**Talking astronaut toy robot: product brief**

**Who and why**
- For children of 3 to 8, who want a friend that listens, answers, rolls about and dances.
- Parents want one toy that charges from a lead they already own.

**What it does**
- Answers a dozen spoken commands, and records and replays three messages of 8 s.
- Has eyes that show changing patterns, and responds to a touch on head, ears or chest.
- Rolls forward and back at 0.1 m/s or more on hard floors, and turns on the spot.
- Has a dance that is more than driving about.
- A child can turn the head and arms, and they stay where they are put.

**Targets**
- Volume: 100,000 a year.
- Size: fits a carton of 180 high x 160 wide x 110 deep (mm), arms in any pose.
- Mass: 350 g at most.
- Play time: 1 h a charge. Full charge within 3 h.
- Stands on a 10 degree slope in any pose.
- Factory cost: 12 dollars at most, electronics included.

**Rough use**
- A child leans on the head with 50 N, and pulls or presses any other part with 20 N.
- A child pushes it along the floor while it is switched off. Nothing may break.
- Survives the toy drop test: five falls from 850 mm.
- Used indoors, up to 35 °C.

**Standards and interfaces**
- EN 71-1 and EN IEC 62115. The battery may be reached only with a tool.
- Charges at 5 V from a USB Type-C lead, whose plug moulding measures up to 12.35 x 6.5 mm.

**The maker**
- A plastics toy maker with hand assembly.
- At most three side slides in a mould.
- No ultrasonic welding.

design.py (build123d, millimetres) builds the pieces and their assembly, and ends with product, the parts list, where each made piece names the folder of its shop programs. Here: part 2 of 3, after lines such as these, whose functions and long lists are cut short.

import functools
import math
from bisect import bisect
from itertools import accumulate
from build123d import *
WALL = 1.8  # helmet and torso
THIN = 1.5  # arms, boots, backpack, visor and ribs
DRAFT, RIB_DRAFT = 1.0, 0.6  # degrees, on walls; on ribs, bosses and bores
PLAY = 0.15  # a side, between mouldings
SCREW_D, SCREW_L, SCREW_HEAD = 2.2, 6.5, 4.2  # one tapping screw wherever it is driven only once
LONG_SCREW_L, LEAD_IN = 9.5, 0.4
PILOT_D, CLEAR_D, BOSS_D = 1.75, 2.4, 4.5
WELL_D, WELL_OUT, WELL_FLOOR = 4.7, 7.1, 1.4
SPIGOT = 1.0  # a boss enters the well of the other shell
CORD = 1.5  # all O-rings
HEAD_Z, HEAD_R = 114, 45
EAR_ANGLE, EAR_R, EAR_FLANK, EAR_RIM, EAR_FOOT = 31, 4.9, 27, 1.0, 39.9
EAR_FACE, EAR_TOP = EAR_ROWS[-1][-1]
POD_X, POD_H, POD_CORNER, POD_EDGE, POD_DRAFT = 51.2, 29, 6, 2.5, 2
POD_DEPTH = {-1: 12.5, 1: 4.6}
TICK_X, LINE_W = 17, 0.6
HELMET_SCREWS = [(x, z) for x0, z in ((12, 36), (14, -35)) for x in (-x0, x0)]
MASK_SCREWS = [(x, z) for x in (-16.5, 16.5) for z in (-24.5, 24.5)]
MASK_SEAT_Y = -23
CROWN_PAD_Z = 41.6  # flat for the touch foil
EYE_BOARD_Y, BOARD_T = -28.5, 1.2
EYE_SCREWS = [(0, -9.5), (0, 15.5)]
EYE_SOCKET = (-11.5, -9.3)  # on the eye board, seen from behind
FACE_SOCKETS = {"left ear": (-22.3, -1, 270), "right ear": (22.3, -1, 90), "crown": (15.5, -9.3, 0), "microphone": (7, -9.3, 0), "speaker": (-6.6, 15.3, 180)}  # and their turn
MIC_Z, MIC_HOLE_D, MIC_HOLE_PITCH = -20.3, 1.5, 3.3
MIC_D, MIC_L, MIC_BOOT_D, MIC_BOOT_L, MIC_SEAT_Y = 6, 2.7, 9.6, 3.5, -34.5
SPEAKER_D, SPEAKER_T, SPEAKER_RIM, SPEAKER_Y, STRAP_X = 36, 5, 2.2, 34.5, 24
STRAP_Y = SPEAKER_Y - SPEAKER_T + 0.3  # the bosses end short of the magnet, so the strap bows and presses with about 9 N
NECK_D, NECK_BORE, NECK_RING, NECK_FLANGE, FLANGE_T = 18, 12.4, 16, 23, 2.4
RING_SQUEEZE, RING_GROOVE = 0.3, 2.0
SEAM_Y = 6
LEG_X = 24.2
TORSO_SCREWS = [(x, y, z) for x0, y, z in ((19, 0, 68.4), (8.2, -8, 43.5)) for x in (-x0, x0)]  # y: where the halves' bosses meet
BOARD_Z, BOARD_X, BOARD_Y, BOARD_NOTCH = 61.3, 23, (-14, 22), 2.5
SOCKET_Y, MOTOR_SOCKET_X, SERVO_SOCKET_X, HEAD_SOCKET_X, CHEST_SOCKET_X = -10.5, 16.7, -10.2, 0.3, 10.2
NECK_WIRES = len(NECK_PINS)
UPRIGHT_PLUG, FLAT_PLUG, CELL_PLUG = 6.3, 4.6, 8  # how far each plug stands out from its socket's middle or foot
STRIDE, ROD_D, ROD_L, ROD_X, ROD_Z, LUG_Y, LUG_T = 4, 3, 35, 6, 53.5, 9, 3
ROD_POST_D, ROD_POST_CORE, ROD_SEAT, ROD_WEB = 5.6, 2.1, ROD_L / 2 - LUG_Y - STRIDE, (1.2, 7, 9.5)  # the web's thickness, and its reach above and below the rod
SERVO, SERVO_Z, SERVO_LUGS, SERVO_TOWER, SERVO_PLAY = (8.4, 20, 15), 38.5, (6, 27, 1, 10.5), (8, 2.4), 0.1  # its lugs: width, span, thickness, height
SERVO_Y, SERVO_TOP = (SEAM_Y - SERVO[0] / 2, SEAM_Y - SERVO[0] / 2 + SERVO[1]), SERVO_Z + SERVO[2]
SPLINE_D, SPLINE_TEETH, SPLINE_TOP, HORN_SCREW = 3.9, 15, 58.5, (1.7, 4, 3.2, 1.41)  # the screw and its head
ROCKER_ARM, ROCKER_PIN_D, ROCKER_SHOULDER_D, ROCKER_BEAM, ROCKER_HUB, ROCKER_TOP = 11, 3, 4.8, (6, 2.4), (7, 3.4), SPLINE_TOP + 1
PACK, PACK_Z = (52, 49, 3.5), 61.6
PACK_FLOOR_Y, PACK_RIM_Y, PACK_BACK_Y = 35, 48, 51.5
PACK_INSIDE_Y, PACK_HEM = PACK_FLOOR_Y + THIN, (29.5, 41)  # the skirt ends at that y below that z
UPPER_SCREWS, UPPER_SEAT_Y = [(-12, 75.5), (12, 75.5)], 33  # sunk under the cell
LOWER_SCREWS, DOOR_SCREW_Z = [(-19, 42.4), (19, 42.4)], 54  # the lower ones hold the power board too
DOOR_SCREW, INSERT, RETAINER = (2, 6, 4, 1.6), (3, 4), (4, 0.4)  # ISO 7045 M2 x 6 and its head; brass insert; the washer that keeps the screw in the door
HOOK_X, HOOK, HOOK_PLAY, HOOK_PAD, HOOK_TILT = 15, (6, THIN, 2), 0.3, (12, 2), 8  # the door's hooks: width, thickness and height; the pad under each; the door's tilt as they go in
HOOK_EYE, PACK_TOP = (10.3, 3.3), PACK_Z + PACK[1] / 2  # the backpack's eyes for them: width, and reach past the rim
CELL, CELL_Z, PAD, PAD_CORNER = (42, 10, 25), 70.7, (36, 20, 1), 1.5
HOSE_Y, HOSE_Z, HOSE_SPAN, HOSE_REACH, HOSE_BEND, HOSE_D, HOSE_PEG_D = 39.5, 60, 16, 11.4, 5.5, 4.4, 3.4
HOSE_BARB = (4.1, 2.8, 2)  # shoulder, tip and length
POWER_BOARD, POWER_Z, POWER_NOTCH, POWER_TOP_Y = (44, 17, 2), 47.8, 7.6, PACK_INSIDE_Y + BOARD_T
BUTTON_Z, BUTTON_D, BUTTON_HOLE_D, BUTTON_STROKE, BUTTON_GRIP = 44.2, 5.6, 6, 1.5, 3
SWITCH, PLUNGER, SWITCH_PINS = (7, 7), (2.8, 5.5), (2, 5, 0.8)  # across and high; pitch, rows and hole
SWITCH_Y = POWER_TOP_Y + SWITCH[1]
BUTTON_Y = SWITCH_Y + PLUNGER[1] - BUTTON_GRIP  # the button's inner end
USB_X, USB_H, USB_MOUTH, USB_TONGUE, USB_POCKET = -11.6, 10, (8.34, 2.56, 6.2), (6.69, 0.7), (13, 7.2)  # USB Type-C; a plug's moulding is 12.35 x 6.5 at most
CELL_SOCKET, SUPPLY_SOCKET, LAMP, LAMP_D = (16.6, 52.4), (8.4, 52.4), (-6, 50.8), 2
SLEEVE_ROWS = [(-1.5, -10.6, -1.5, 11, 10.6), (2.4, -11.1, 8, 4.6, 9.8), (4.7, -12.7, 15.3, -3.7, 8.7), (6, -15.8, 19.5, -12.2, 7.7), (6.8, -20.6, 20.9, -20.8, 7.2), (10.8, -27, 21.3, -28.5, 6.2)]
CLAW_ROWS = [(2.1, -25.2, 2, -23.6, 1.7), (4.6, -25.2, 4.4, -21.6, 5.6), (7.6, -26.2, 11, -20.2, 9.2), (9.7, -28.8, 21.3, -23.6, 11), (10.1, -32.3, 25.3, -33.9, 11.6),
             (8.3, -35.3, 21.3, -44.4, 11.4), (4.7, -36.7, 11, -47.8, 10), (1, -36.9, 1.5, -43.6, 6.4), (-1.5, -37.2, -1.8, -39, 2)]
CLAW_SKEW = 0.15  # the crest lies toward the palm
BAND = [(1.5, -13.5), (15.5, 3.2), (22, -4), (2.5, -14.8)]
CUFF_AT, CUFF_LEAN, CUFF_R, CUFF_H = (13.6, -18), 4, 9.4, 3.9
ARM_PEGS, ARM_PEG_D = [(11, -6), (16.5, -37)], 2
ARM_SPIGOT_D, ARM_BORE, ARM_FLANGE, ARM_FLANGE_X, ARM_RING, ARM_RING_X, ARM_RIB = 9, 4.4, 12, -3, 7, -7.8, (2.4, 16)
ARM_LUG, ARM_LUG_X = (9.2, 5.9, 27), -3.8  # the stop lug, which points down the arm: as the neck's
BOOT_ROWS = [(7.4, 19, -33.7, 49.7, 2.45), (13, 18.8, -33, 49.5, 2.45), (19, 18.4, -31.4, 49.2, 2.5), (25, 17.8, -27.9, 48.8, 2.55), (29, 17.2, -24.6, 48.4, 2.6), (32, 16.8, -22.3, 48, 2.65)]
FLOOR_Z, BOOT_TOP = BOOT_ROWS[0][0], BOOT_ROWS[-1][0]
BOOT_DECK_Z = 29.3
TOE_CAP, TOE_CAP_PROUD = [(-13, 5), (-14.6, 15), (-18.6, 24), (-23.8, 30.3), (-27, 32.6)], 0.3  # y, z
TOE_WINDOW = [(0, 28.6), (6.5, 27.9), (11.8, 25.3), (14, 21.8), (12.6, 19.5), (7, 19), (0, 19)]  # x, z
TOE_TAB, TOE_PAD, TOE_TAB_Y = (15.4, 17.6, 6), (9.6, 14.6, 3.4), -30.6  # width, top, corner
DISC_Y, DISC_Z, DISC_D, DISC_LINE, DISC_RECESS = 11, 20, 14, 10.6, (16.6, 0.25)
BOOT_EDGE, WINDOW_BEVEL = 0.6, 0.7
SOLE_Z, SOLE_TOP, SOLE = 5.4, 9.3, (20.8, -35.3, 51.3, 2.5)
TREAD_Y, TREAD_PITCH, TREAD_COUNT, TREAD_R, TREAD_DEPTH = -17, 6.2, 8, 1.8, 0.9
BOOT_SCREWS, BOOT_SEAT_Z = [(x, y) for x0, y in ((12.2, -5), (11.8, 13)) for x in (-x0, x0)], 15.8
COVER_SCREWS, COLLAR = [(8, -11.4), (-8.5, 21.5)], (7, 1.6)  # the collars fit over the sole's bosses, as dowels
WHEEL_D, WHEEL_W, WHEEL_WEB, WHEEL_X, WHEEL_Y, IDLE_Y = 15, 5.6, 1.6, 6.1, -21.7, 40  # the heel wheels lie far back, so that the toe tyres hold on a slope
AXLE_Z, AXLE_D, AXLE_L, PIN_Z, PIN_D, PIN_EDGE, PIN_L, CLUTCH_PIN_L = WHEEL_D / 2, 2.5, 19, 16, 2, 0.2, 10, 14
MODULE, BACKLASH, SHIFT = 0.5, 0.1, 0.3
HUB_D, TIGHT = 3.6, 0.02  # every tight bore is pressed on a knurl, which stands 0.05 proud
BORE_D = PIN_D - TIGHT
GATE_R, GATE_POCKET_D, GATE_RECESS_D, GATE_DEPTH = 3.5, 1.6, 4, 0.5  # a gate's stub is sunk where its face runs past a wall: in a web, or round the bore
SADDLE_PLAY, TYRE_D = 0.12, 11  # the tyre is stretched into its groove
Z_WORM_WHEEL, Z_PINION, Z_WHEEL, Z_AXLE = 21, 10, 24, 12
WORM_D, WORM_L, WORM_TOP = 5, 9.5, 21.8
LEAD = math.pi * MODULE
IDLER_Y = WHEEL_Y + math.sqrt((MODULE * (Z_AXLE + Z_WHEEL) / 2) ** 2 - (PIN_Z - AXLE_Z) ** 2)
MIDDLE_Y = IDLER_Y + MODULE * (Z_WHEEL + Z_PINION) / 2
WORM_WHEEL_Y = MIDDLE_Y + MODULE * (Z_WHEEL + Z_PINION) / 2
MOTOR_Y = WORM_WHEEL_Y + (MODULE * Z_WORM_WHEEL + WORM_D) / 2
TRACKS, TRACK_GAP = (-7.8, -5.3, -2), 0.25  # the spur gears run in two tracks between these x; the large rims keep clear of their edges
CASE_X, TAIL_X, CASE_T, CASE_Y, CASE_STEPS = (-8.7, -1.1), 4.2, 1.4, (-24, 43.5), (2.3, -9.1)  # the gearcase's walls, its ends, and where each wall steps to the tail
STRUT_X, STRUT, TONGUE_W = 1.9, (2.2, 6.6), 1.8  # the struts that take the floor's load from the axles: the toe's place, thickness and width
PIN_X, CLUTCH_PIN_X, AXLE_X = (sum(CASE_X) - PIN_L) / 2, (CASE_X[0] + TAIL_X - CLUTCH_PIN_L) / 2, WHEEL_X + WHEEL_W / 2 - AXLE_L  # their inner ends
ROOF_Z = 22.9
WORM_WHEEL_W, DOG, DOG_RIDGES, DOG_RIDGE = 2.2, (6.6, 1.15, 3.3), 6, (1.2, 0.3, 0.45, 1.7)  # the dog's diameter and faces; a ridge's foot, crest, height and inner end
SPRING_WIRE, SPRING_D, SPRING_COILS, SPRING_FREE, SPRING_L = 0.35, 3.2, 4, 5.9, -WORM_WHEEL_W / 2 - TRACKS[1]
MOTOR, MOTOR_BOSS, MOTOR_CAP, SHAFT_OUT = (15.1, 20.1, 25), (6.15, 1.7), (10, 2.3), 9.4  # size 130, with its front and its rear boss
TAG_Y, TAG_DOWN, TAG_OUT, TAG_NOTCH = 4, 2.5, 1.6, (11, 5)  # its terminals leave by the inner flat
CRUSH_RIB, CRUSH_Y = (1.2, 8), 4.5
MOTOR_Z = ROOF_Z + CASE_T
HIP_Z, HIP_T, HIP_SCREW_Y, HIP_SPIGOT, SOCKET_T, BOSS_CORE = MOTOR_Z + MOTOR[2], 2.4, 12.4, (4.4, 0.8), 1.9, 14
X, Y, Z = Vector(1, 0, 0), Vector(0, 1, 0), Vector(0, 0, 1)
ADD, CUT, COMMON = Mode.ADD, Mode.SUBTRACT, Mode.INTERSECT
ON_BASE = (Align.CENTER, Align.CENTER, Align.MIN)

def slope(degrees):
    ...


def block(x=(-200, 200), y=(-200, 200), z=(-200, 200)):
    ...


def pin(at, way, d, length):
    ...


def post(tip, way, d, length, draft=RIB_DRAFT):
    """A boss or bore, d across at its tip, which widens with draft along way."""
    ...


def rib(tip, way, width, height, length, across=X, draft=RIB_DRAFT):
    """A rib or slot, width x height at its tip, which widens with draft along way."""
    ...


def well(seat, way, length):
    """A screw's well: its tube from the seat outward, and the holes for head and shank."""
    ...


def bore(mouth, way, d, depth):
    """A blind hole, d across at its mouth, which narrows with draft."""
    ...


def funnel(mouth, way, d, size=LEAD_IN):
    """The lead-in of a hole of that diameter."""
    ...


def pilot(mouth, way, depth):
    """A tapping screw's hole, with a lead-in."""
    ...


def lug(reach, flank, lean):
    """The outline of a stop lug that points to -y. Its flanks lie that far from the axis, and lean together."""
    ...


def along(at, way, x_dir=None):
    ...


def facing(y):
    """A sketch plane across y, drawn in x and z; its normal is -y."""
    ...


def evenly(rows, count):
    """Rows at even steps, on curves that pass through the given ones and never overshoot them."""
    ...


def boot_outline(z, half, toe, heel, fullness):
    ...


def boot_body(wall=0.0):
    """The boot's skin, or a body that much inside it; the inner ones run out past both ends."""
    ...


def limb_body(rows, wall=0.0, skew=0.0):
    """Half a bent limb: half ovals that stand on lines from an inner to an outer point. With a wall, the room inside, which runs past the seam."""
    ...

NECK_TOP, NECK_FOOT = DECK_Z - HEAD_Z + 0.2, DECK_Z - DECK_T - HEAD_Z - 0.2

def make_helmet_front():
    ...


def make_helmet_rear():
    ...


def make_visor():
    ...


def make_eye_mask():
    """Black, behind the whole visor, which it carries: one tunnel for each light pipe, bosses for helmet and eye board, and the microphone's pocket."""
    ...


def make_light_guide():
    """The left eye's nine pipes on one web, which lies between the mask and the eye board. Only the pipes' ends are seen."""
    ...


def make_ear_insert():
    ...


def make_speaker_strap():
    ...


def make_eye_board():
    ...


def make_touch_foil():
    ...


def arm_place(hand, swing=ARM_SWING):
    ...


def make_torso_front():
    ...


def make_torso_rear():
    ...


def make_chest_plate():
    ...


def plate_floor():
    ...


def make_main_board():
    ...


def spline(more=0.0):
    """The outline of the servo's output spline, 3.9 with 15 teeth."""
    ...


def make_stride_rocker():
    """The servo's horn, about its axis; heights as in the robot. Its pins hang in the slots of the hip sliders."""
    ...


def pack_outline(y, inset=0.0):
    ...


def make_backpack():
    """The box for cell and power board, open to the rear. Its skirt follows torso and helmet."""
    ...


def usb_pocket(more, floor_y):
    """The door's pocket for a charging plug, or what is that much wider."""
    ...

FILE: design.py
def make_battery_door():
    """Hooked in at the top and screwed below. It stays shut in use: the button, the charge socket and the charge lamp come through it."""
    depth, floor = PACK_BACK_Y - PACK_RIM_Y, POWER_TOP_Y + USB_H - 0.1
    with BuildPart() as door:
        extrude(pack_outline(PACK_RIM_Y), amount=-depth, taper=DRAFT)
        fillet(door.faces().sort_by(Axis.Y)[-1].edges(), 2.6)
        extrude(pack_outline(PACK_RIM_Y, THIN + PLAY), amount=1.2)  # lip, at both ends
        add(block((-CELL[0] / 2 - 0.5, CELL[0] / 2 + 0.5), (PACK_RIM_Y - 2, PACK_RIM_Y)), mode=CUT)
        extrude(pack_outline(PACK_RIM_Y - 1.2, THIN + PLAY + 1.1), amount=THIN - depth - 1.2, mode=CUT)
        for x in (-HOOK_X, HOOK_X):  # each hook stands in a notch that takes the backpack's eye
            (width, thick, height), foot = HOOK, PACK_TOP - HOOK[2]
            add(rib((x, PACK_RIM_Y, foot - HOOK_PAD[1] / 2), Y, *HOOK_PAD, depth - THIN))
            add(rib((x, PACK_RIM_Y, PACK_TOP), Y, HOOK_EYE[0] + 2 * PLAY, 2 * height, depth, draft=DRAFT), mode=CUT)
            add(block((x - width / 2, x + width / 2), (PACK_RIM_Y, PACK_RIM_Y + thick), (foot - 0.5, PACK_TOP)))
        tube, holes = well((0, PACK_RIM_Y, DOOR_SCREW_Z), Y, depth - 1)
        add([tube, usb_pocket(1.2, floor - 1.2) & block(y=(0, PACK_BACK_Y - 1))])
        add([*holes, usb_pocket(0, floor)], mode=CUT)
        with BuildSketch(facing(PACK_BACK_Y)):
            with Locations((0, BUTTON_Z)):
                Circle(BUTTON_HOLE_D / 2)
            with Locations(LAMP):
                Circle(LAMP_D / 2)
        extrude(amount=THIN, mode=CUT)
        with BuildSketch(facing(floor)):
            with Locations((USB_X, BUTTON_Z)):
                SlotOverall(USB_MOUTH[0] + 1.1, USB_MOUTH[1] + 1.1)
        extrude(amount=1.2, mode=CUT)
    return door.part


def on_power_board(x, z):
    """Where that place of the robot lies on the power board, which is seen from behind."""
    return -x, z - POWER_Z


def make_power_board():
    with BuildPart() as board:
        with BuildSketch():
            RectangleRounded(*POWER_BOARD)
            with Locations(on_power_board(0, DOOR_SCREW_Z + POWER_NOTCH / 2)):  # notch for the door's post
                SlotCenterToCenter(POWER_NOTCH, POWER_NOTCH, rotation=90, mode=CUT)
            with Locations(*(on_power_board(*at) for at in LOWER_SCREWS)):
                Circle(CLEAR_D / 2, mode=CUT)
            with Locations(on_power_board(0, BUTTON_Z)):
                with GridLocations(SWITCH_PINS[1], SWITCH_PINS[0], 2, 3):
                    Circle(SWITCH_PINS[2] / 2, mode=CUT)
        extrude(amount=BOARD_T)
    return board.part


def make_power_button():
    """Along +z from its inner end. It stands proud of the door by more than its stroke; its collar keeps it behind the door."""
    length, collar = PACK_BACK_Y + BUTTON_STROKE + 0.2 - BUTTON_Y, PACK_BACK_Y - THIN - 0.2 - BUTTON_Y
    with BuildPart() as button:
        add(post((0, 0, length), -Z, BUTTON_D, length))
        fillet(button.edges().sort_by(Axis.Z)[-1], 0.6)
        add(post((0, 0, collar), -Z, BUTTON_HOLE_D + 0.8, collar))
        add([block(*[(-PLUNGER[0] / 2 + 0.04, PLUNGER[0] / 2 - 0.04)] * 2, (0, BUTTON_GRIP)), post((0, 0, length - THIN), -Z, 2.2, length - THIN)], mode=CUT)
    return button.part


def make_air_hose():
    """A soft loop on the backpack's side, from x = 0 outward. Its barbs are pushed through the wall."""
    with BuildPart() as hose:
        with BuildLine(Plane.XZ) as path:
            FilletPolyline((0, -HOSE_SPAN / 2), (HOSE_REACH, -HOSE_SPAN / 2), (HOSE_REACH, HOSE_SPAN / 2), (0, HOSE_SPAN / 2), radius=HOSE_BEND)
        with BuildSketch(Plane((0, 0, -HOSE_SPAN / 2), z_dir=X)):
            Circle(HOSE_D / 2)
        sweep(path=path.line)
        for z in (-HOSE_SPAN / 2, HOSE_SPAN / 2):
            add(pin((0, 0, z), -X, HOSE_PEG_D, THIN + 0.1))
            add(Solid.make_cone(HOSE_BARB[0] / 2, HOSE_BARB[1] / 2, HOSE_BARB[2], Plane((-THIN - 0.1, 0, z), z_dir=-X)))
    return hose.part


def make_battery_pad():
    with BuildPart() as pad:
        with BuildSketch():
            RectangleRounded(*PAD[:2], PAD_CORNER)
        extrude(amount=PAD[2])
    return pad.part


# ================================================================ Arms
def turned(points, axis):
    """Half a body of revolution, above the arm's seam."""
    return Solid.revolve(Face(Wire.make_polygon(points)), 180, axis)


@functools.cache
def arm_body(wall=0.0):
    """Sleeve and claw of half an arm, or the room inside them. The root is a flat cone, for draft."""
    root = Solid.make_cone(0, 15, 15 * slope(DRAFT), Plane((wall, 0, 0), Z, X))
    root = root.fuse(pin((wall + 15 * slope(DRAFT), 0, 0), X, 30, 2)).fuse(block((wall + 1, 40)))
    sleeve, claw = evenly(SLEEVE_ROWS, 11), evenly(CLAW_ROWS, 21)
    with BuildPart() as body:
        add(limb_body(sleeve, wall) & root)
        add(limb_body(claw[3:-2] if wall else claw, wall, CLAW_SKEW))
    return body.part


@functools.cache
def arm_shell():
    r, groove, flange = ARM_SPIGOT_D / 2, ARM_RING / 2, ARM_FLANGE / 2
    a, b = ARM_RING_X + RING_GROOVE / 2, ARM_RING_X - RING_GROOVE / 2
    back = ARM_LUG_X - FLANGE_T
    spigot = [(1, 0), (1, r), (ARM_FLANGE_X, r), (ARM_FLANGE_X, flange), (back, flange), (back, r),
              (a, r), (a, groove), (b, groove), (b, r), (b - 0.7, r), (b - 1.2, r - 0.5), (b - 1.2, 0)]
    with BuildPart() as cuff:
        with BuildSketch():
            Polygon((0, 0), (0, -CUFF_H - 1.6), (CUFF_R - 1.6, -CUFF_H - 1.6), (CUFF_R - 0.7, -CUFF_H - 0.6), (CUFF_R - 1.2, -CUFF_H + 0.2), (CUFF_R - 0.1, -CUFF_H + 1), (CUFF_R + 0.1, 0.1), (CUFF_R - 3, 0.4), align=None)
            fillet([v for v in vertices() if v.X > CUFF_R - 0.2], 0.7)
        revolve(axis=Axis((0, 0, 0), -Y), revolution_arc=180)
    with BuildPart() as arm:
        add(arm_body())
        add(Solid.extrude(Face(Wire.make_polygon(BAND)).moved(Pos(0, 0, -1)), Z * 14) & limb_body(evenly(SLEEVE_ROWS, 11), -0.25))
        add(cuff.part.moved(Pos(*CUFF_AT) * Rot(0, 0, -CUFF_LEAN)))
        add(turned(spigot, Axis.X))
        add(Solid.extrude(along(X * ARM_LUG_X, -X, Z) * lug(*ARM_LUG), -X * FLANGE_T) & block(z=(0, 20)))
        add(arm_body(THIN).cut(*(post((x, y, -1), Z, 4, 14) for x, y in ARM_PEGS)), mode=CUT)
        add(pin((3, 0, 0), -X, ARM_BORE, 14), mode=CUT)
    return arm.part


def make_arm_peg_half():
    with BuildPart() as arm:
        add(arm_shell())
        add([post((x, y, -2.5), Z, ARM_PEG_D - 0.2, 2.5, 2) for x, y in ARM_PEGS])
    return arm.part


def make_arm_socket_half():
    with BuildPart() as arm:
        add(arm_shell())
        add([bore((x, y, 0), Z, ARM_PEG_D + 0.1, 6) for x, y in ARM_PEGS], mode=CUT)
        mirror(about=Plane.XY, mode=Mode.REPLACE)
    return arm.part


# ================================================================ Boots and legs
def toe_window(more=0.0, start=-40.0, end=-14.0):
    """The toe panel's outline, drawn out straight along y."""
    points = [*TOE_WINDOW, *((-x, z) for x, z in TOE_WINDOW[-2:0:-1])]
    half, top, bottom = max(x for x, _ in points), TOE_WINDOW[0][1], TOE_WINDOW[-1][1]
    middle = (top + bottom) / 2
    edge = Edge.make_spline([(x * (1 + more / half), start, middle + (z - middle) * (1 + more / (top - middle))) for x, z in points], periodic=True)
    return Solid.extrude(Face(Wire([edge])), Y * (end - start))


def toe_arch(size, more=0.0, foot=FLOOR_Z - 1, back=TOE_TAB_Y):
    width, top, corner = size
    with BuildSketch(facing(back)) as arch_:
        Polygon((-width / 2 - more - 0.2, foot), (width / 2 + more + 0.2, foot), (width / 2 + more - 0.3, top + more), (-width / 2 - more + 0.3, top + more), align=None)
        fillet(arch_.vertices().group_by(Axis.Y)[-1], corner + more)
    return Solid.extrude(arch_.sketch.face(), -Y * 10)


def socket_body(more, foot, height):
    """The motor's socket in the inner leg, or what is that much wider; it narrows upward."""
    top = (0, MOTOR_Y, foot + height)
    less = 2 * height * slope(RIB_DRAFT)
    return post(top, -Z, MOTOR[1] + 2 * more - less, height) & rib(top, -Z, MOTOR[0] + 2 * more - less, 30, height)


def side_disc(hand):
    """The round badge on a boot's side: a disc and a ring, which rise a little proud out of a shallow recess."""
    at, way = Vector(hand * 14, DISC_Y, DISC_Z), X * hand
    rings = [pin(at, way, DISC_D, 8).cut(pin(at, way, DISC_LINE + LINE_W, 8)), pin(at, way, DISC_LINE - LINE_W, 8)]
    return [ring & boot_body(-0.2) for ring in rings]


def make_boot():
    cap = Edge.make_spline([(-25, y, z) for y, z in TOE_CAP])
    cap = Face(Wire([cap, *Wire.make_polygon([cap @ 1, (-25, -40, TOE_CAP[-1][1]), (-25, -40, TOE_CAP[0][1]), cap @ 0], close=False).edges()]))
    fittings = [block(z=(BOOT_DECK_Z, BOOT_DECK_Z + THIN))]
    for x, y in BOOT_SCREWS:
        fittings += [post((x, y, BOOT_SEAT_Z), Z, BOSS_D, BOOT_DECK_Z - BOOT_SEAT_Z + 1), rib((x + math.copysign(4, x), y, BOOT_SEAT_Z + 0.5), Z, 5, 0.9, BOOT_DECK_Z - BOOT_SEAT_Z)]
    with BuildPart() as boot:
        add(boot_body())
        fillet(boot.faces().sort_by(Axis.Z)[-1].edges(), BOOT_EDGE)
        add(Solid.extrude(cap, X * 50) & boot_body(-TOE_CAP_PROUD))
        add([pin((hand * 14, DISC_Y, DISC_Z), X * hand, DISC_RECESS[0], 8).cut(boot_body(DISC_RECESS[1])) for hand in (-1, 1)], mode=CUT)
        add([*side_disc(1), *side_disc(-1)])
        room = boot_body(THIN).cut(*fittings)
        add(room.solids().sort_by(Axis.Z)[0], mode=CUT)
        with BuildPart(mode=CUT):  # the dish in which the leg moves
            rim = [boot_outline(z, BOOT_ROWS[-1][1] - wall, BOOT_ROWS[-1][2] + wall, BOOT_ROWS[-1][3] - wall, BOOT_ROWS[-1][4]) for z, wall in ((BOOT_DECK_Z + THIN, 1.4), (BOOT_TOP + 0.5, 0.9))]
            add(Solid.make_loft(rim, ruled=True))
        add([socket_body(SOCKET_T + 0.2, BOOT_DECK_Z - 0.5, 3), *(pin((0, MOTOR_Y + y, BOOT_DECK_Z - 1), Z, BOSS_D + 0.9, 4) for y in (-HIP_SCREW_Y, HIP_SCREW_Y))], mode=CUT)
        add([pilot((x, y, BOOT_SEAT_Z), Z, BOOT_DECK_Z - BOOT_SEAT_Z) for x, y in BOOT_SCREWS], mode=CUT)
        add(toe_window(), mode=CUT)
        chamfer(boot.edges().sort_by_distance((0, BOOT_ROWS[0][2], TOE_WINDOW[-1][1]))[0], WINDOW_BEVEL)
        add(toe_arch(TOE_TAB, PLAY, back=TOE_TAB_Y + 2), mode=CUT)
    return boot.part


def make_toe_panel():
    with BuildPart() as panel:
        add(toe_window(-0.1) & boot_body(0.1))
        add((toe_window(0.9) & block(z=(TOE_TAB[1] + 0.5, BOOT_DECK_Z - 0.3))) & boot_body(THIN + 0.05))  # flange
        add([boot_body(THIN + 1.1), block(y=(-17.8, 0))], mode=CUT)
    return panel.part


def case_walls(way, height):
    """The gearcase's two walls, from the plane of the gears' pins up (1) or down (-1). The lower ones end short of the heel's struts."""
    front, rear = CASE_Y[0], CASE_Y[1] if way > 0 else IDLE_Y - STRUT[1] / 2 - 0.3
    walls = []
    for x, step, tail in zip(CASE_X, CASE_STEPS, (-TAIL_X, TAIL_X)):
        walls += [rib((x, (front + step + CASE_T / 2) / 2, PIN_Z), Z * way, CASE_T, step + CASE_T / 2 - front, height),
                  rib(((x + tail) / 2, step, PIN_Z), Z * way, abs(tail - x) + CASE_T, CASE_T, height),
                  rib((tail, (step - CASE_T / 2 + rear) / 2, PIN_Z), Z * way, CASE_T, rear - step + CASE_T / 2, height)]
    return walls


def saddles():
    """Greased plain bearings of the three gear pins and the two axles."""
    places = [(y, PIN_Z, PIN_X, PIN_D, PIN_L) for y in (IDLER_Y, MIDDLE_Y)]
    places += [(WORM_WHEEL_Y, PIN_Z, CLUTCH_PIN_X - 0.2, PIN_D, CLUTCH_PIN_L + 0.4), (WHEEL_Y, AXLE_Z, AXLE_X, AXLE_D, AXLE_L - WHEEL_W), (IDLE_Y, AXLE_Z, -PIN_L / 2 - 0.3, PIN_D, PIN_L + 0.6)]
    return [pin((x - 0.3, y, z), X, d + SADDLE_PLAY, length + 0.6) for y, z, x, d, length in places]


@functools.cache
def make_left_sole():
    half, toe, heel, fullness = SOLE
    rim = BOOT_ROWS[0]
    gear_r, (x0, x1) = MODULE * (Z_AXLE / 2 + 1 + SHIFT) + 0.4, (TRACKS[1] - 0.2, TRACKS[2] + 0.2)
    with BuildPart() as sole:
        add(Solid.make_loft([boot_outline(z, half - less, toe + less, heel - less, fullness) for z, less in ((SOLE_Z, 0), (SOLE_TOP, 0.1))], ruled=True))
        fillet(sole.edges().filter_by(lambda e: e.is_closed), 0.6)
        more = TOE_CAP_PROUD + 0.1
        add(Solid.extrude(Face(boot_outline(FLOOR_Z, rim[1] + more, rim[2] - more, rim[3] + more, rim[4])), Z * 3), mode=CUT)
        add([pin((-25, TREAD_Y + k * TREAD_PITCH, SOLE_Z + TREAD_DEPTH - TREAD_R), X, 2 * TREAD_R, 50) for k in range(TREAD_COUNT)], mode=CUT)
        # Toe tab, with a raised pad
        back = rib((0, TOE_TAB_Y - 5.1, TOE_TAB[1] + 1), -Z, 30, 10, TOE_TAB[1])
        add((toe_arch(TOE_TAB, back=TOE_TAB_Y + 1) & back) & boot_body().moved(Pos(0, -1.0, -0.3)))
        add(toe_arch(TOE_PAD, foot=SOLE_TOP - 0.5, back=TOE_TAB_Y - 0.5) & boot_body().moved(Pos(0, -1.35, -0.3)))
        # Lower half of the gearcase, and the blister under the axle's gear
        add(case_walls(-1, PIN_Z - FLOOR_Z + 0.5))
        wells = [well((x, y, BOOT_SEAT_Z), -Z, BOOT_SEAT_Z - FLOOR_Z + 0.5) for x, y in BOOT_SCREWS]
        add([tube for tube, _ in wells])
        add([piece for (x, y), (_, holes) in zip(BOOT_SCREWS, wells) for piece in (holes[1], post((x, y, BOOT_SEAT_Z - WELL_FLOOR), -Z, WELL_D, BOOT_SEAT_Z))], mode=CUT)
        add(pin((x0 - 1, WHEEL_Y, AXLE_Z), X, 2 * gear_r + 2.2, x1 - x0 + 2) & block(z=(0, FLOOR_Z - 0.4)))
        add(pin((x0, WHEEL_Y, AXLE_Z), X, 2 * gear_r, x1 - x0) & block(z=(0, FLOOR_Z + 0.05)), mode=CUT)
        add(saddles(), mode=CUT)
        add([rib((x, WHEEL_Y, AXLE_Z), Z, CASE_T + 0.6, AXLE_D + SADDLE_PLAY, PIN_Z - AXLE_Z + 1) for x in CASE_X], mode=CUT)
        for x, y in ((WHEEL_X, WHEEL_Y), (0, IDLE_Y)):
            add(block((x - WHEEL_W / 2 - 0.25, x + WHEEL_W / 2 + 0.25), (y - WHEEL_D / 2 - 0.4, y + WHEEL_D / 2 + 0.4), (0, FLOOR_Z + 0.05)), mode=CUT)
        for x, y in COVER_SCREWS:
            add(post((x, y, ROOF_Z), -Z, BOSS_D, ROOF_Z - FLOOR_Z + 0.5))
            add(pilot((x, y, ROOF_Z), -Z, 13), mode=CUT)
    return sole.part


def make_right_sole():
    with BuildPart() as sole:
        add(make_left_sole())
        mirror(about=Plane.YZ, mode=Mode.REPLACE)
    return sole.part


def crush_ribs():
    """Six, which grip the motor's can: two on each flat and one at each end."""
    d, height = CRUSH_RIB
    flat, end = ((size + d - 2 * TIGHT) / 2 for size in MOTOR[:2])
    places = [(x, y) for x in (-flat, flat) for y in (-CRUSH_Y, CRUSH_Y)] + [(0, -end), (0, end)]
    return [pin((x, MOTOR_Y + y, MOTOR_Z), Z, d, height).fuse(Solid.make_cone(d / 2, 0.2, 1.5, Plane((x, MOTOR_Y + y, MOTOR_Z + height)))) for x, y in places]


@functools.cache
def make_left_inner_leg():
    """The gearcase's lid, with the motor's socket on it and the axles' struts under it."""
    front, rear = CASE_Y
    toe, (inner, outer), strut = WHEEL_Y - STRUT[1] / 2, (CASE_X[0] - CASE_T / 2 - 0.3, TAIL_X + CASE_T / 2 + 0.3), AXLE_Z + 0.1
    with BuildPart() as leg:
        with BuildSketch(Plane.XY.offset(ROOF_Z)):
            with Locations((inner, toe - 0.5)):
                Rectangle(outer - inner, CASE_STEPS[0] + CASE_T - toe + 0.5, align=(Align.MIN, Align.MIN))
            with Locations((0, MOTOR_Y)):
                RectangleRounded(MOTOR[0] + 2 * SOCKET_T + 0.2, 2 * HIP_SCREW_Y + BOSS_D + 1, 4)
            with Locations((0, rear + 0.3)):
                Rectangle(2 * TAIL_X + STRUT[0] + 0.6, rear + 0.3 - MOTOR_Y, align=(Align.CENTER, Align.MAX))
            for x, y in COVER_SCREWS:
                with Locations((x * 0.6, y)):
                    SlotCenterToCenter(abs(x) * 0.8, COLLAR[0] + 0.2)
            with Locations(*COVER_SCREWS):
                Circle(CLEAR_D / 2, mode=CUT)
        extrude(amount=CASE_T)
        add(case_walls(1, ROOF_Z - PIN_Z + 0.5))
        add([rib((x, y, strut), Z, *STRUT, ROOF_Z - strut + 0.5) for x, y in ((STRUT_X, WHEEL_Y), (-TAIL_X, IDLE_Y), (TAIL_X, IDLE_Y))])
        add(rib(((CASE_X[1] + STRUT_X) / 2, WHEEL_Y, PIN_Z), Z, STRUT_X - CASE_X[1], CASE_T, ROOF_Z - PIN_Z + 0.5))  # ties the toe's strut to the wall
        add([rib((x, WHEEL_Y, AXLE_Z + 0.6), Z, CASE_T - 0.2, TONGUE_W, PIN_Z - AXLE_Z) for x in CASE_X])  # tongues that close the axle's slots
        add(Plane((0, front + 2.4, ROOF_Z), X, Vector(0, -1, 1)).location * block(z=(0, 9), x=(-12, 12), y=(-9, 9)), mode=CUT)  # clears the toe panel
        add(saddles(), mode=CUT)
        for x, y in COVER_SCREWS:
            mouth = Vector(x, y, ROOF_Z - COLLAR[1])
            add(post(mouth, Z, *COLLAR))
            add([pin(mouth, Z, BOSS_D + 0.1, COLLAR[1]), funnel(mouth, Z, BOSS_D + 0.1, 0.3)], mode=CUT)
        add(rib((0, MOTOR_Y - HIP_SCREW_Y - 5.5, BOOT_DECK_Z - 0.3), -Z, CASE_T - 0.2, 9, BOOT_DECK_Z - MOTOR_Z))  # stiffens the roof toward the toe
        add([socket_body(SOCKET_T, MOTOR_Z, MOTOR[2]), *(post((0, MOTOR_Y + y, HIP_Z + HIP_SPIGOT[1]), -Z, HIP_SPIGOT[0], MOTOR[2] + HIP_SPIGOT[1]) for y in (-HIP_SCREW_Y, HIP_SCREW_Y))])
        at = (0, MOTOR_Y, MOTOR_Z)
        add(post(at, Z, MOTOR[1] + 0.25, MOTOR[2] + 1) & rib(at, Z, MOTOR[0] + 0.25, 30, MOTOR[2] + 1), mode=CUT)
        add(crush_ribs())
        add([pin(at, -Z, MOTOR_BOSS[0] + 0.05, CASE_T), funnel(at, -Z, MOTOR_BOSS[0] + 0.05, 0.3)], mode=CUT)
        add(rib((-MOTOR[0] / 2, MOTOR_Y, HIP_Z - TAG_NOTCH[1]), Z, 3 * SOCKET_T, TAG_NOTCH[0], TAG_NOTCH[1] + 1), mode=CUT)
        for y in (MOTOR_Y - HIP_SCREW_Y, MOTOR_Y + HIP_SCREW_Y):  # the bosses are cored from both ends
            add([pilot((0, y, HIP_Z + HIP_SPIGOT[1]), -Z, 10), bore((0, y, ROOF_Z), Z, 2.4, BOSS_CORE)], mode=CUT)
    return leg.part


def make_right_inner_leg():
    with BuildPart() as leg:
        add(make_left_inner_leg())
        mirror(about=Plane.YZ, mode=Mode.REPLACE)
    return leg.part


def rod_holes(side, length=1):
    """Through the lugs at that end, each with its lead-in."""
    mouths, way = [Vector(x, side * LUG_Y, ROD_Z - HIP_Z) for x in (-ROD_X, ROD_X)], Y * side
    return [pin(mouth, -way, ROD_D + 0.2, LUG_T + 0.5).fuse(funnel(mouth, -way, ROD_D + 0.2), pin(mouth, way, ROD_D + 0.2 + 2 * LEAD_IN, length)) for mouth in mouths]

def make_hip_slider():
    """Sits on the inner leg's spigots, centres the motor's rear boss and runs on two rods."""
    wing, lug_top = ROCKER_ARM - LEG_X, ROD_Z - HIP_Z + ROD_POST_D / 2
    with BuildPart() as slider:
        with BuildSketch():
            Rectangle(2 * ROD_X + ROD_POST_D + 0.2, 2 * LUG_Y)
            SlotCenterToCenter(2 * HIP_SCREW_Y, HIP_SPIGOT[0] + 2.3, rotation=90)
            with Locations((wing / 2 - 0.25, 0)):
                SlotCenterToCenter(-wing + 0.5, ROCKER_PIN_D + 4.2)
            with Locations((wing - 0.35, 0)):
                SlotCenterToCenter(1.3, ROCKER_PIN_D + 0.2, mode=CUT)
            Circle(MOTOR_CAP[0] / 2 + 0.05, mode=CUT)
            with GridLocations(0, 2 * HIP_SCREW_Y, 1, 2):
                Circle(CLEAR_D / 2, mode=CUT)
        extrude(amount=HIP_T)
        with GridLocations(2 * ROD_X, 2 * LUG_Y - LUG_T, 2, 2):
            add(rib((0, 0, lug_top), -Z, ROD_POST_D, LUG_T - 0.15, lug_top - 1))
        fillet(slider.edges().filter_by(Axis.Y).group_by(Axis.Z)[-1], 2.2)
        add([pin((0, y, 0), Z, HIP_SPIGOT[0] + 0.1, HIP_SPIGOT[1]) for y in (-HIP_SCREW_Y, HIP_SCREW_Y)], mode=CUT)
        add([funnel((0, 0, 0), Z, MOTOR_CAP[0] + 0.1), *rod_holes(-1), *rod_holes(1)], mode=CUT)
    return slider.part


def gear_outline(teeth, shift):
    """Involute teeth of 20 degrees; the first points along +x."""
    pitch = MODULE * teeth / 2
    base, tip, root = pitch * math.cos(math.radians(20)), pitch + MODULE * (1 + shift) - 0.05, pitch - MODULE * (1.25 - shift)
    involute = lambda r: math.sqrt(r * r / base / base - 1) - math.acos(base / r)
    half = lambda r: (math.pi / 2 + 2 * shift * slope(20) - BACKLASH / MODULE / 2) / teeth + involute(pitch) - involute(max(r, base))
    point = lambda r, angle: Vector(r * math.cos(angle), r * math.sin(angle))
    low, edges = max(base, root + 0.1), []
    for k in range(teeth):
        turn, step = 2 * math.pi * k / teeth, 2 * math.pi / teeth
        for way in (-1, 1):
            edges.append(Edge.make_line(point(root, turn + way * half(low)), point(low, turn + way * half(low))))
            edges.append(Edge.make_three_point_arc(*(point(r, turn + way * half(r)) for r in (low, (low + tip) / 2, tip))))
        edges.append(Edge.make_line(point(tip, turn - half(tip)), point(tip, turn + half(tip))))
        edges.append(Edge.make_line(point(root, turn + half(low)), point(root, turn + step - half(low))))
    return Face(Wire(edges))


def gear(rims, hub=(TRACKS[0], TRACKS[2]), d=BORE_D):
    """Toothed rims (teeth, shift, from, to) on one hub with that bore; z is the boot's x."""
    with BuildPart() as part:
        add(pin((0, 0, hub[0]), Z, HUB_D, hub[1] - hub[0]))
        for teeth, shift, start, end in rims:
            extrude(gear_outline(teeth, shift).moved(Pos(0, 0, start)), amount=end - start, dir=Z)
        add(pin((0, 0, hub[0]), Z, d, hub[1] - hub[0]), mode=CUT)
        chamfer(part.edges().filter_by(GeomType.CIRCLE).filter_by(lambda e: abs(e.radius - d / 2) < 0.001 and e.is_closed), 0.2)
    return part.part


def dog_ridges(more=0.0):
    """The clutch's ridges, with flanks of 45 degrees, or the grooves that are that much longer."""
    (d, face, _), (foot, crest, height, inner) = DOG, DOG_RIDGE
    r, tip = inner - more, face - height - more / 4
    section = Face(Wire.make_polygon([(r, -foot / 2, face), (r, -crest / 2 + more / 4, tip), (r, crest / 2 - more / 4, tip), (r, foot / 2, face)]))
    return [Solid.extrude(section, X * (d / 2 - 0.1 - inner + 2 * more)).rotate(Axis.Z, 360 * (k + 0.5) / DOG_RIDGES) for k in range(DOG_RIDGES)]


def make_worm_wheel():
    """Loose on its pin; it drives through the grooves in its outer face."""
    faces = (-WORM_WHEEL_W / 2, WORM_WHEEL_W / 2)
    with BuildPart() as wheel_:
        add(gear([(Z_WORM_WHEEL, 0, *faces)], faces, PIN_D + 0.2))
        add(dog_ridges(0.2), mode=CUT)
    return wheel_.part


def make_clutch_dog():
    d, face, back = DOG
    with BuildPart() as dog:
        add([pin((0, 0, face), Z, d, back - face), *dog_ridges()])
        add([pin((0, 0, face), Z, BORE_D, back - face), funnel((0, 0, face), Z, BORE_D, 0.3)], mode=CUT)
    return dog.part


def make_clutch_pinion():
    return gear([(Z_PINION, SHIFT, *TRACKS[:2])], TRACKS[:2])


def make_clutch_spring():
    with BuildPart() as spring:
        add(pin((0, 0, 0), Z, SPRING_D, SPRING_L))
        add(pin((0, 0, 0), Z, SPRING_D - 2 * SPRING_WIRE, SPRING_L), mode=CUT)
    return spring.part


def make_middle_gear():
    with BuildPart() as middle:
        add(gear([(Z_WHEEL, -SHIFT, TRACKS[0] + TRACK_GAP, TRACKS[1] - TRACK_GAP), (Z_PINION, SHIFT, TRACKS[1] - TRACK_GAP, TRACKS[2])]))
        add(pin((GATE_R, 0, TRACKS[0] + TRACK_GAP), Z, GATE_POCKET_D, GATE_DEPTH), mode=CUT)
    return middle.part


def make_idler_gear():
    with BuildPart() as idler:
        add(gear([(Z_WHEEL, -SHIFT, TRACKS[1] + TRACK_GAP, TRACKS[2] - TRACK_GAP)]))
        add(pin((GATE_R, 0, TRACKS[2] - TRACK_GAP), -Z, GATE_POCKET_D, GATE_DEPTH), mode=CUT)
    return idler.part


def make_axle_gear():
    with BuildPart() as axle_gear_:
        add(gear([(Z_AXLE, SHIFT, *TRACKS[1:])], TRACKS[1:], AXLE_D - TIGHT))
        add(pin((0, 0, TRACKS[1]), Z, GATE_RECESS_D, GATE_DEPTH), mode=CUT)
    return axle_gear_.part


def make_worm():
    """One right-hand start; from z = 0 up. Its groove passes +x at z = 0."""
    tip, root = WORM_D / 2 + 0.9 * MODULE, WORM_D / 2 - 1.25 * MODULE
    half = lambda r: LEAD / 4 + 0.035 + (r - WORM_D / 2) * slope(20)
    section = Wire.make_polygon([(root, 0, -half(root)), (tip + 0.1, 0, -half(tip + 0.1)), (tip + 0.1, 0, half(tip + 0.1)), (root, 0, half(root))])
    groove = Solid.sweep(Face(section), Wire([Edge.make_helix(LEAD, LEAD, WORM_D / 2)]), is_frenet=True)
    with BuildPart() as worm:
        add(pin((0, 0, 0), Z, 2 * tip, WORM_L).rotate(Axis.Z, 45))
        for k in range(-1, math.ceil(WORM_L / LEAD)):
            add(groove.moved(Pos(0, 0, k * LEAD)), mode=CUT, clean=False)
        add(pin((0, 0, 0), Z, BORE_D, WORM_L), mode=CUT, clean=False)
    return worm.part


def wheel(rim, shaft):
    """A dished wheel about z, pressed on that shaft, with that half profile of its rim from the web out."""
    r = (shaft - TIGHT) / 2
    half = [(r, WHEEL_W / 2 - 0.2), (r + 0.2, WHEEL_W / 2), (r + 1.2, WHEEL_W / 2), (r + 1.3, WHEEL_WEB / 2), (4.7, WHEEL_WEB / 2), *rim]
    with BuildPart() as part:
        with BuildSketch(Plane.XZ):
            Polygon(*half, *((r, -z) for r, z in half[::-1]), align=None)
        revolve(axis=Axis.Z)
    return part.part


def make_drive_wheel():
    r, w = WHEEL_D / 2, WHEEL_W / 2
    return wheel([(4.9, w - 0.1), (r - 0.8, w - 0.1), (r - 0.45, w - 0.45), (r - 0.4, 0.85), (r - CORD, 0.8)], AXLE_D)


def make_idle_wheel():
    r = WHEEL_D / 2
    return wheel([(4.9, 1.8), (r - 0.6, 1.8), (r - 0.1, 1.1), (r, 0.3)], PIN_D)


def steel_pin(d, length, edge=PIN_EDGE):
    with BuildPart() as part:
        Cylinder(d / 2, length, align=ON_BASE)
        chamfer(part.edges().filter_by(GeomType.CIRCLE), edge)
    return part.part


def make_gear_pin():
    return steel_pin(PIN_D, PIN_L)


def make_clutch_pin():
    return steel_pin(PIN_D, CLUTCH_PIN_L)


def make_drive_axle():
    return steel_pin(AXLE_D, AXLE_L)


def make_guide_rod():
    return steel_pin(ROD_D, ROD_L, LEAD_IN)


# ================================================================ Bought parts
def make_screw(d=SCREW_D, length=SCREW_L, head=SCREW_HEAD, height=1.83):
    with BuildPart() as screw:
        with BuildSketch(Plane.XZ):
            Polygon((0, -length), (0.2, -length), (d / 2, 0.8 * d - length), (d / 2, 0), (head / 2, 0), (head / 2, 0.6 * height), (head / 3, height), (0, height), align=None)
        revolve(axis=Axis.Z)
        with Locations((0, 0, height)):
            Box(d, 0.5, height, mode=CUT)
            Box(0.5, d, height, mode=CUT)
    return screw.part


def make_door_screw():
    d, length, head, height = DOOR_SCREW
    with BuildPart() as screw:
        with BuildSketch(Plane.XZ):
            Polygon((0, -length), (d / 2 - 0.25, -length), (d / 2, 0.25 - length), (d / 2, 0), (head / 2, 0), (head / 2, 0.7), (1.2, height), (0, height), align=None)
        revolve(axis=Axis.Z)
        with Locations((0, 0, height)):
            Box(2, 0.5, 2, mode=CUT)
            Box(0.5, 2, 2, mode=CUT)
    return screw.part


def round_door_screw(outside, length):
    """The insert or the retaining washer, from z = 0 down."""
    with BuildPart() as sleeve:
        add(pin((0, 0, 0), -Z, outside, length))
        add(pin((0, 0, 0), -Z, DOOR_SCREW[0], length), mode=CUT)
    return sleeve.part


def o_ring(inside):
    with BuildPart() as ring:
        Torus((inside + CORD) / 2, CORD / 2)
    return ring.part


def make_motor():
    """Its terminals point to -x."""
    with BuildPart() as motor:
        Cylinder(MOTOR[1] / 2, MOTOR[2], align=ON_BASE)
        Box(MOTOR[0], 30, MOTOR[2], align=ON_BASE, mode=COMMON)
        add([pin((0, 0, 0), -Z, *MOTOR_BOSS), pin((0, 0, MOTOR[2]), Z, *MOTOR_CAP)])
        with Locations((-MOTOR[0] / 2, 0, MOTOR[2] - TAG_DOWN)):
            with GridLocations(0, 2 * TAG_Y, 1, 2):
                Box(2 * TAG_OUT, 0.4, 2)
        add(pin((0, 0, -3), Z, PIN_D + 0.05, MOTOR[2] + 6), mode=CUT)
    return motor.part


def make_motor_shaft():
    with BuildPart() as shaft:
        add(pin((0, 0, -SHAFT_OUT), Z, PIN_D, SHAFT_OUT + MOTOR[2] + MOTOR_CAP[1]))
        chamfer(shaft.edges().filter_by(GeomType.CIRCLE), 0.2)
    return shaft.part


def make_servo():
    """About its output's axis; heights as in the robot."""
    (width, span, thick, height), middle = SERVO_LUGS, sum(SERVO_Y) / 2 - SEAM_Y
    with BuildPart() as servo:
        with Locations((0, middle, SERVO_Z)):
            Box(*SERVO, align=ON_BASE)
        fillet(servo.edges().filter_by(Axis.Z), 0.6)
        with BuildSketch(Plane((0, middle, SERVO_Z + height))):
            RectangleRounded(width, span, 1)
            with GridLocations(0, (span + SERVO[1]) / 2, 1, 2):
                Circle(0.8, mode=CUT)
        extrude(amount=thick)
        add(pin((0, 0, SERVO_TOP), Z, *SERVO_TOWER))
        add([pin((0, 0, SERVO_TOP - 5), Z, SPLINE_D + 0.05, 10), pin((0, 0, SERVO_TOP - 1.05), Z, SPLINE_D + 2.2, 2.1)], mode=CUT)
    return servo.part


def make_servo_output():
    foot = SERVO_TOP + SERVO_TOWER[1]
    with BuildPart() as output:
        add([pin((0, 0, SERVO_TOP - 4.5), Z, SPLINE_D, foot - SERVO_TOP + 4.5), pin((0, 0, SERVO_TOP - 1), Z, SPLINE_D + 2, 2)])
        extrude(spline().moved(Pos(0, 0, foot)), amount=SPLINE_TOP - foot, dir=Z)
        add(pin((0, 0, SPLINE_TOP), -Z, 0.8 * HORN_SCREW[0], HORN_SCREW[1]), mode=CUT)
    return output.part


def make_microphone():
    with BuildPart() as microphone:
        Cylinder(MIC_D / 2, MIC_L, align=ON_BASE)
    return microphone.part


def make_microphone_boot():
    with BuildPart() as boot:
        Cylinder(MIC_BOOT_D / 2, MIC_BOOT_L, align=ON_BASE)
        add([pin((0, 0, MIC_BOOT_L), -Z, MIC_D - 0.3, MIC_L), pin((0, 0, 0), Z, MIC_D - 1, MIC_BOOT_L)], mode=CUT)
    return boot.part


def make_speaker():
    """Its cone faces -z."""
    r = SPEAKER_D / 2
    with BuildPart() as speaker:
        with BuildSketch(Plane.XZ):
            Polygon((0, 0.6), (5, 1.4), (r - 1.5, 0.4), (r - 1.5, 0), (r, 0), (r, SPEAKER_RIM), (9, 3), (8.5, SPEAKER_T), (0, SPEAKER_T), align=None)
        revolve(axis=Axis.Z)
    return speaker.part


def make_cell():
    with BuildPart() as cell:
        Box(*CELL)
        fillet(cell.edges().filter_by(Axis.X), 1.5)
    return cell.part


def make_charge_socket():
    """USB Type-C receptacle, standing on the board."""
    width, height, depth = USB_MOUTH
    with BuildPart() as socket:
        with BuildSketch():
            SlotOverall(width + 0.6, height + 0.6)
        extrude(amount=USB_H)
        with BuildSketch(Plane.XY.offset(USB_H)):
            SlotOverall(width, height)
        extrude(amount=-depth, mode=CUT)
        Box(*USB_TONGUE, USB_H - 1.75, align=ON_BASE)
    return socket.part


def make_switch():
    """Along -z from its front face."""
    with BuildPart() as switch:
        Box(SWITCH[0], SWITCH[0], SWITCH[1], align=(Align.CENTER, Align.CENTER, Align.MAX))
        Box(PLUNGER[0] + 0.1, PLUNGER[0] + 0.1, 2, mode=CUT)
        with Locations((0, 0, -4 - BUTTON_STROKE)):
            Box(PLUNGER[0] + 1.1, PLUNGER[0] + 1.1, 3 + BUTTON_STROKE, align=ON_BASE, mode=CUT)
    return switch.part


def make_switch_plunger():
    with BuildPart() as plunger:
        with Locations((0, 0, -4)):
            Box(PLUNGER[0], PLUNGER[0], PLUNGER[1] + 4, align=ON_BASE)
            Box(PLUNGER[0] + 1, PLUNGER[0] + 1, 3, align=ON_BASE)
    return plunger.part


def upright_socket(width, depth, height, reach):
    """A top-entry socket."""
    with BuildPart() as socket:
        Box(width, depth, height, align=ON_BASE)
        Box(width - 1, depth - 0.5, reach, align=ON_BASE)
        add(block((-0.4, 0.4), (0, depth / 2), (height - 0.25, reach)))
    return socket.part


def upright_sh(pins):
    """JST SH, 1 mm pitch."""
    return upright_socket(pins + 2, 2.9, 4.25, UPRIGHT_PLUG)


def upright_ph(pins):
    """JST PH, 2 mm pitch."""
    return upright_socket(2 * pins + 1.9, 4.5, 6, CELL_PLUG)


def flat_sh(pins):
    """JST SH, side entry, open toward -y."""
    with BuildPart() as socket:
        Box(pins + 2, 4.25, 2.9, align=ON_BASE)
        add(block((-(pins + 1) / 2, (pins + 1) / 2), (-FLAT_PLUG, 0), (0.3, 2.5)))
        add(block((-0.4, 0.4), (-FLAT_PLUG, 0), (1, 2.9)))
    return socket.part


# ================================================================ Places
HANDS = (1, -1)  # of two copies, the first is the left one
HEAD = Pos(0, 0, HEAD_Z)


def screw_at(at, way):
    """A screw whose head bears at that point and whose shank points along way."""
    return along(at, -way)


def in_boot(hand, x, y, z):
    return Vector(hand * (LEG_X + x), y, z)


def on_axle(hand, y, z, x=0.0, turn=0.0):
    """A gear, wheel or pin in a boot, its first tooth turned up from +y."""
    return along(in_boot(hand, x, y, z), X * hand, Y.rotate(Axis.X, turn))


def meshed(turn, teeth, mate, toward):
    """The turn of a gear that lies at the angle toward from one that stands at turn."""
    return toward + 180 + 180 / mate - (turn - toward) * teeth / mate


def ear_foil(hand):
    y = (WALL - POD_DEPTH[-1]) / 2 + 0.6
    return Vector(hand * (POD_X - WALL + y * slope(POD_DRAFT)), y, HEAD_Z), Vector(-hand, slope(POD_DRAFT), 0).normalized()


CROWN_FOIL = Vector(0, -4.6, HEAD_Z + CROWN_PAD_Z - 4.6 * slope(RIB_DRAFT)), Vector(0, slope(RIB_DRAFT), -1).normalized()
MIDDLE_TURN = meshed(0, Z_PINION, Z_WHEEL, 180)
IDLER_TURN = meshed(MIDDLE_TURN, Z_PINION, Z_WHEEL, 180)
AXLE_TURN = meshed(IDLER_TURN, Z_WHEEL, Z_AXLE, math.degrees(math.atan2(AXLE_Z - PIN_Z, WHEEL_Y - IDLER_Y)))
WORM_Z = WORM_TOP - WORM_L
WORM_TURN = -90 - 360 * (PIN_Z - WORM_Z) / LEAD
BOARD_TOP = BOARD_Z + BOARD_T
EYE_FRAME, POWER_FRAME = along((0, EYE_BOARD_Y, HEAD_Z), Y, -X), along((0, PACK_INSIDE_Y, POWER_Z), Y, -X)
STRIDE_TURN = math.degrees(math.asin(STRIDE / ROCKER_ARM))

if __name__ == "__main__":
    screw, long_screw, foil, ear, hose = make_screw(), make_screw(length=LONG_SCREW_L), make_touch_foil(), make_ear_insert(), make_air_hose()
    peg_half, socket_half, boot, toe_panel, slider = make_arm_peg_half(), make_arm_socket_half(), make_boot(), make_toe_panel(), make_hip_slider()
    motor, shaft, worm, worm_wheel, middle_gear, idler_gear = make_motor(), make_motor_shaft(), make_worm(), make_worm_wheel(), make_middle_gear(), make_idler_gear()
    clutch_pin, pinion, spring, dog = make_clutch_pin(), make_clutch_pinion(), make_clutch_spring(), make_clutch_dog()
    axle_gear, axle, drive_wheel, idle_wheel, gear_pin, rod = make_axle_gear(), make_drive_axle(), make_drive_wheel(), make_idle_wheel(), make_gear_pin(), make_guide_rod()
    tyre, shoulder_ring, light_guide, face_socket, small_socket = o_ring(WHEEL_D - 2 * CORD), o_ring(ARM_RING), make_light_guide(), upright_sh(2), flat_sh(2)

    assembly = Compound(children=[
        make_torso_rear(),  # Torso rear-1
        make_torso_front(),  # Torso front-1
        *[screw_at((x, y + SPIGOT + WELL_FLOOR, z), -Y) * screw for x, y, z in TORSO_SCREWS],  # Torso screw
        make_chest_plate(),  # Chest plate-1
        *[along((hand * (LEG_X + x), SEAM_Y - ROD_L / 2, ROD_Z), Y) * rod for hand in HANDS for x in (-ROD_X, ROD_X)],  # Guide rod
        Pos(0, SEAM_Y, 0) * make_servo(),  # Stride servo-1
        Pos(0, SEAM_Y, 0) * make_servo_output(),  # Servo output-1
        Pos(0, SEAM_Y, 0) * make_stride_rocker(),  # Stride rocker-1
        screw_at((0, SEAM_Y, ROCKER_TOP), -Z) * make_screw(*HORN_SCREW),  # Horn screw-1
        Pos(0, 0, BOARD_Z) * make_main_board(),  # Main board-1
        Pos(HEAD_SOCKET_X, SOCKET_Y, BOARD_TOP) * flat_sh(NECK_WIRES),  # Head socket-1
        Pos(SERVO_SOCKET_X, SOCKET_Y, BOARD_TOP) * flat_sh(3),  # Servo socket-1
        *[Pos(x, SOCKET_Y, BOARD_TOP) * small_socket for x in (MOTOR_SOCKET_X, -MOTOR_SOCKET_X, CHEST_SOCKET_X)],  # Small socket

        make_backpack(),  # Backpack-1
        *[screw_at((x, UPPER_SEAT_Y + WELL_FLOOR, z), -Y) * screw for x, z in UPPER_SCREWS],  # Backpack screw
        *[Pos(hand * (PACK[0] / 2 - 0.02), HOSE_Y, HOSE_Z) * Rot(0, 0, 90 - 90 * hand) * hose for hand in HANDS],  # Air hose
        POWER_FRAME * make_power_board(),  # Power board-1
        *[screw_at((x, POWER_TOP_Y, z), -Y) * long_screw for x, z in LOWER_SCREWS],  # Power board screw
        POWER_FRAME * Pos(*on_power_board(USB_X, BUTTON_Z), BOARD_T) * make_charge_socket(),  # Charge socket-1
        POWER_FRAME * Pos(*on_power_board(*CELL_SOCKET), BOARD_T) * upright_ph(3),  # Battery socket-1
        POWER_FRAME * Pos(*on_power_board(*SUPPLY_SOCKET), BOARD_T) * upright_ph(2),  # Supply socket-1
        along((0, SWITCH_Y, BUTTON_Z), Y, X) * make_switch(),  # Power switch-1
        along((0, SWITCH_Y, BUTTON_Z), Y, X) * make_switch_plunger(),  # Switch plunger-1
        along((0, BUTTON_Y, BUTTON_Z), Y, X) * make_power_button(),  # Power button-1
        along((0, PACK_INSIDE_Y, CELL_Z), Y, X) * make_battery_pad(),  # Battery pad-1
        Pos(0, PACK_INSIDE_Y + PAD[2] + CELL[1] / 2, CELL_Z) * make_cell(),  # Cell-1
        make_battery_door(),  # Battery door-1
        screw_at((0, PACK_RIM_Y + WELL_FLOOR, DOOR_SCREW_Z), -Y) * make_door_screw(),  # Door screw-1
        screw_at((0, PACK_RIM_Y, DOOR_SCREW_Z), -Y) * round_door_screw(*RETAINER),  # Retaining washer-1
        screw_at((0, PACK_RIM_Y - RETAINER[1], DOOR_SCREW_Z), -Y) * round_door_screw(*INSERT),  # Door insert-1

        HEAD * make_helmet_front(),  # Helmet front-1
        HEAD * make_helmet_rear(),  # Helmet rear-1
        *[HEAD * screw_at((x, SPIGOT + WELL_FLOOR, z), -Y) * screw for x, z in HELMET_SCREWS],  # Helmet screw
        HEAD * make_visor(),  # Visor-1
        *[HEAD * screw_at((x, MASK_SEAT_Y + WELL_FLOOR, z), -Y) * screw for x, z in MASK_SCREWS],  # Mask screw
        HEAD * make_eye_mask(),  # Eye mask-1
        *[HEAD * Rot(0, 90 - 90 * hand, 0) * light_guide for hand in HANDS],  # Light guide
        EYE_FRAME * make_eye_board(),  # Eye board-1
        EYE_FRAME * Pos(*EYE_SOCKET, BOARD_T) * Rot(0, 0, 180) * upright_sh(NECK_WIRES),  # Eye socket-1
        *[EYE_FRAME * Pos(u, v, BOARD_T) * Rot(0, 0, turn) * face_socket for u, v, turn in FACE_SOCKETS.values()],  # Face socket
        *[HEAD * screw_at((x, EYE_BOARD_Y + BOARD_T, z), -Y) * screw for x, z in EYE_SCREWS],  # Eye screw
        HEAD * along((0, MIC_SEAT_Y, MIC_Z), Y) * make_microphone_boot(),  # Microphone boot-1
        HEAD * along((0, MIC_SEAT_Y + MIC_BOOT_L - MIC_L, MIC_Z), Y) * make_microphone(),  # Microphone-1
        *[HEAD * Rot(0, hand * EAR_ANGLE, 0) * Pos(0, EAR_FACE, 0) * ear for hand in HANDS],  # Ear insert
        *[along(*ear_foil(hand), Z) * foil for hand in HANDS],  # Touch foil
        along(*CROWN_FOIL, X) * foil,  # Touch foil-3
        plate_floor().location * foil,  # Touch foil-4
        HEAD * along((0, SPEAKER_Y, 0), -Y) * make_speaker(),  # Speaker-1
        HEAD * along((0, STRAP_Y, 0), -Y, X) * make_speaker_strap(),  # Speaker strap-1
        *[HEAD * screw_at((x, STRAP_Y - THIN, 0), Y) * screw for x in (-STRAP_X, STRAP_X)],  # Speaker screw
        HEAD * Pos(0, 0, NECK_FOOT + RING_GROOVE / 2) * o_ring(NECK_RING),  # Neck ring-1

        *[arm_place(hand) * peg_half for hand in HANDS],  # Arm peg half
        *[arm_place(hand) * socket_half for hand in HANDS],  # Arm socket half
        *[arm_place(hand) * along((ARM_RING_X, 0, 0), X) * shoulder_ring for hand in HANDS],  # Shoulder ring

        Pos(LEG_X, 0, 0) * make_left_sole(),  # Left sole-1
        Pos(-LEG_X, 0, 0) * make_right_sole(),  # Right sole-1
        Pos(LEG_X, 0, 0) * make_left_inner_leg(),  # Left inner leg-1
        Pos(-LEG_X, 0, 0) * make_right_inner_leg(),  # Right inner leg-1
        *[screw_at(in_boot(hand, x, y, MOTOR_Z), -Z) * screw for hand in HANDS for x, y in COVER_SCREWS],  # Gearcase screw
        *[Pos(hand * LEG_X, 0, 0) * boot for hand in HANDS],  # Boot
        *[Pos(hand * LEG_X, 0, 0) * toe_panel for hand in HANDS],  # Toe panel
        *[screw_at(in_boot(hand, x, y, BOOT_SEAT_Z - WELL_FLOOR), Z) * screw for hand in HANDS for x, y in BOOT_SCREWS],  # Boot screw
        *[Pos(hand * LEG_X, MOTOR_Y, HIP_Z) * Rot(0, 0, 90 - 90 * hand) * slider for hand in HANDS],  # Hip slider
        *[screw_at(in_boot(hand, 0, MOTOR_Y + y, HIP_Z + HIP_T), -Z) * screw for hand in HANDS for y in (-HIP_SCREW_Y, HIP_SCREW_Y)],  # Hip screw
        *[Pos(hand * LEG_X, MOTOR_Y, MOTOR_Z) * Rot(0, 0, 90 - 90 * hand) * motor for hand in HANDS],  # Motor
        *[Pos(hand * LEG_X, MOTOR_Y, MOTOR_Z) * shaft for hand in HANDS],  # Motor shaft
        *[Pos(hand * LEG_X, MOTOR_Y, WORM_Z) * Rot(0, 0, WORM_TURN) * worm for hand in HANDS],  # Worm
        *[on_axle(hand, WORM_WHEEL_Y, PIN_Z) * worm_wheel for hand in HANDS],  # Worm wheel
        *[on_axle(hand, WORM_WHEEL_Y, PIN_Z) * dog for hand in HANDS],  # Clutch dog
        *[on_axle(hand, WORM_WHEEL_Y, PIN_Z, TRACKS[1]) * spring for hand in HANDS],  # Clutch spring
        *[on_axle(hand, WORM_WHEEL_Y, PIN_Z) * pinion for hand in HANDS],  # Clutch pinion
        *[on_axle(hand, WORM_WHEEL_Y, PIN_Z, CLUTCH_PIN_X) * clutch_pin for hand in HANDS],  # Clutch pin
        *[on_axle(hand, MIDDLE_Y, PIN_Z, turn=MIDDLE_TURN) * middle_gear for hand in HANDS],  # Middle gear
        *[on_axle(hand, IDLER_Y, PIN_Z, turn=IDLER_TURN) * idler_gear for hand in HANDS],  # Idler gear
        *[on_axle(hand, y, PIN_Z, PIN_X) * gear_pin for y in (MIDDLE_Y, IDLER_Y) for hand in HANDS],  # Gear pin
        *[on_axle(hand, IDLE_Y, AXLE_Z, -PIN_L / 2) * gear_pin for hand in HANDS],  # Gear pin
        *[on_axle(hand, IDLE_Y, AXLE_Z) * idle_wheel for hand in HANDS],  # Idle wheel
        *[on_axle(hand, WHEEL_Y, AXLE_Z, AXLE_X) * axle for hand in HANDS],  # Drive axle
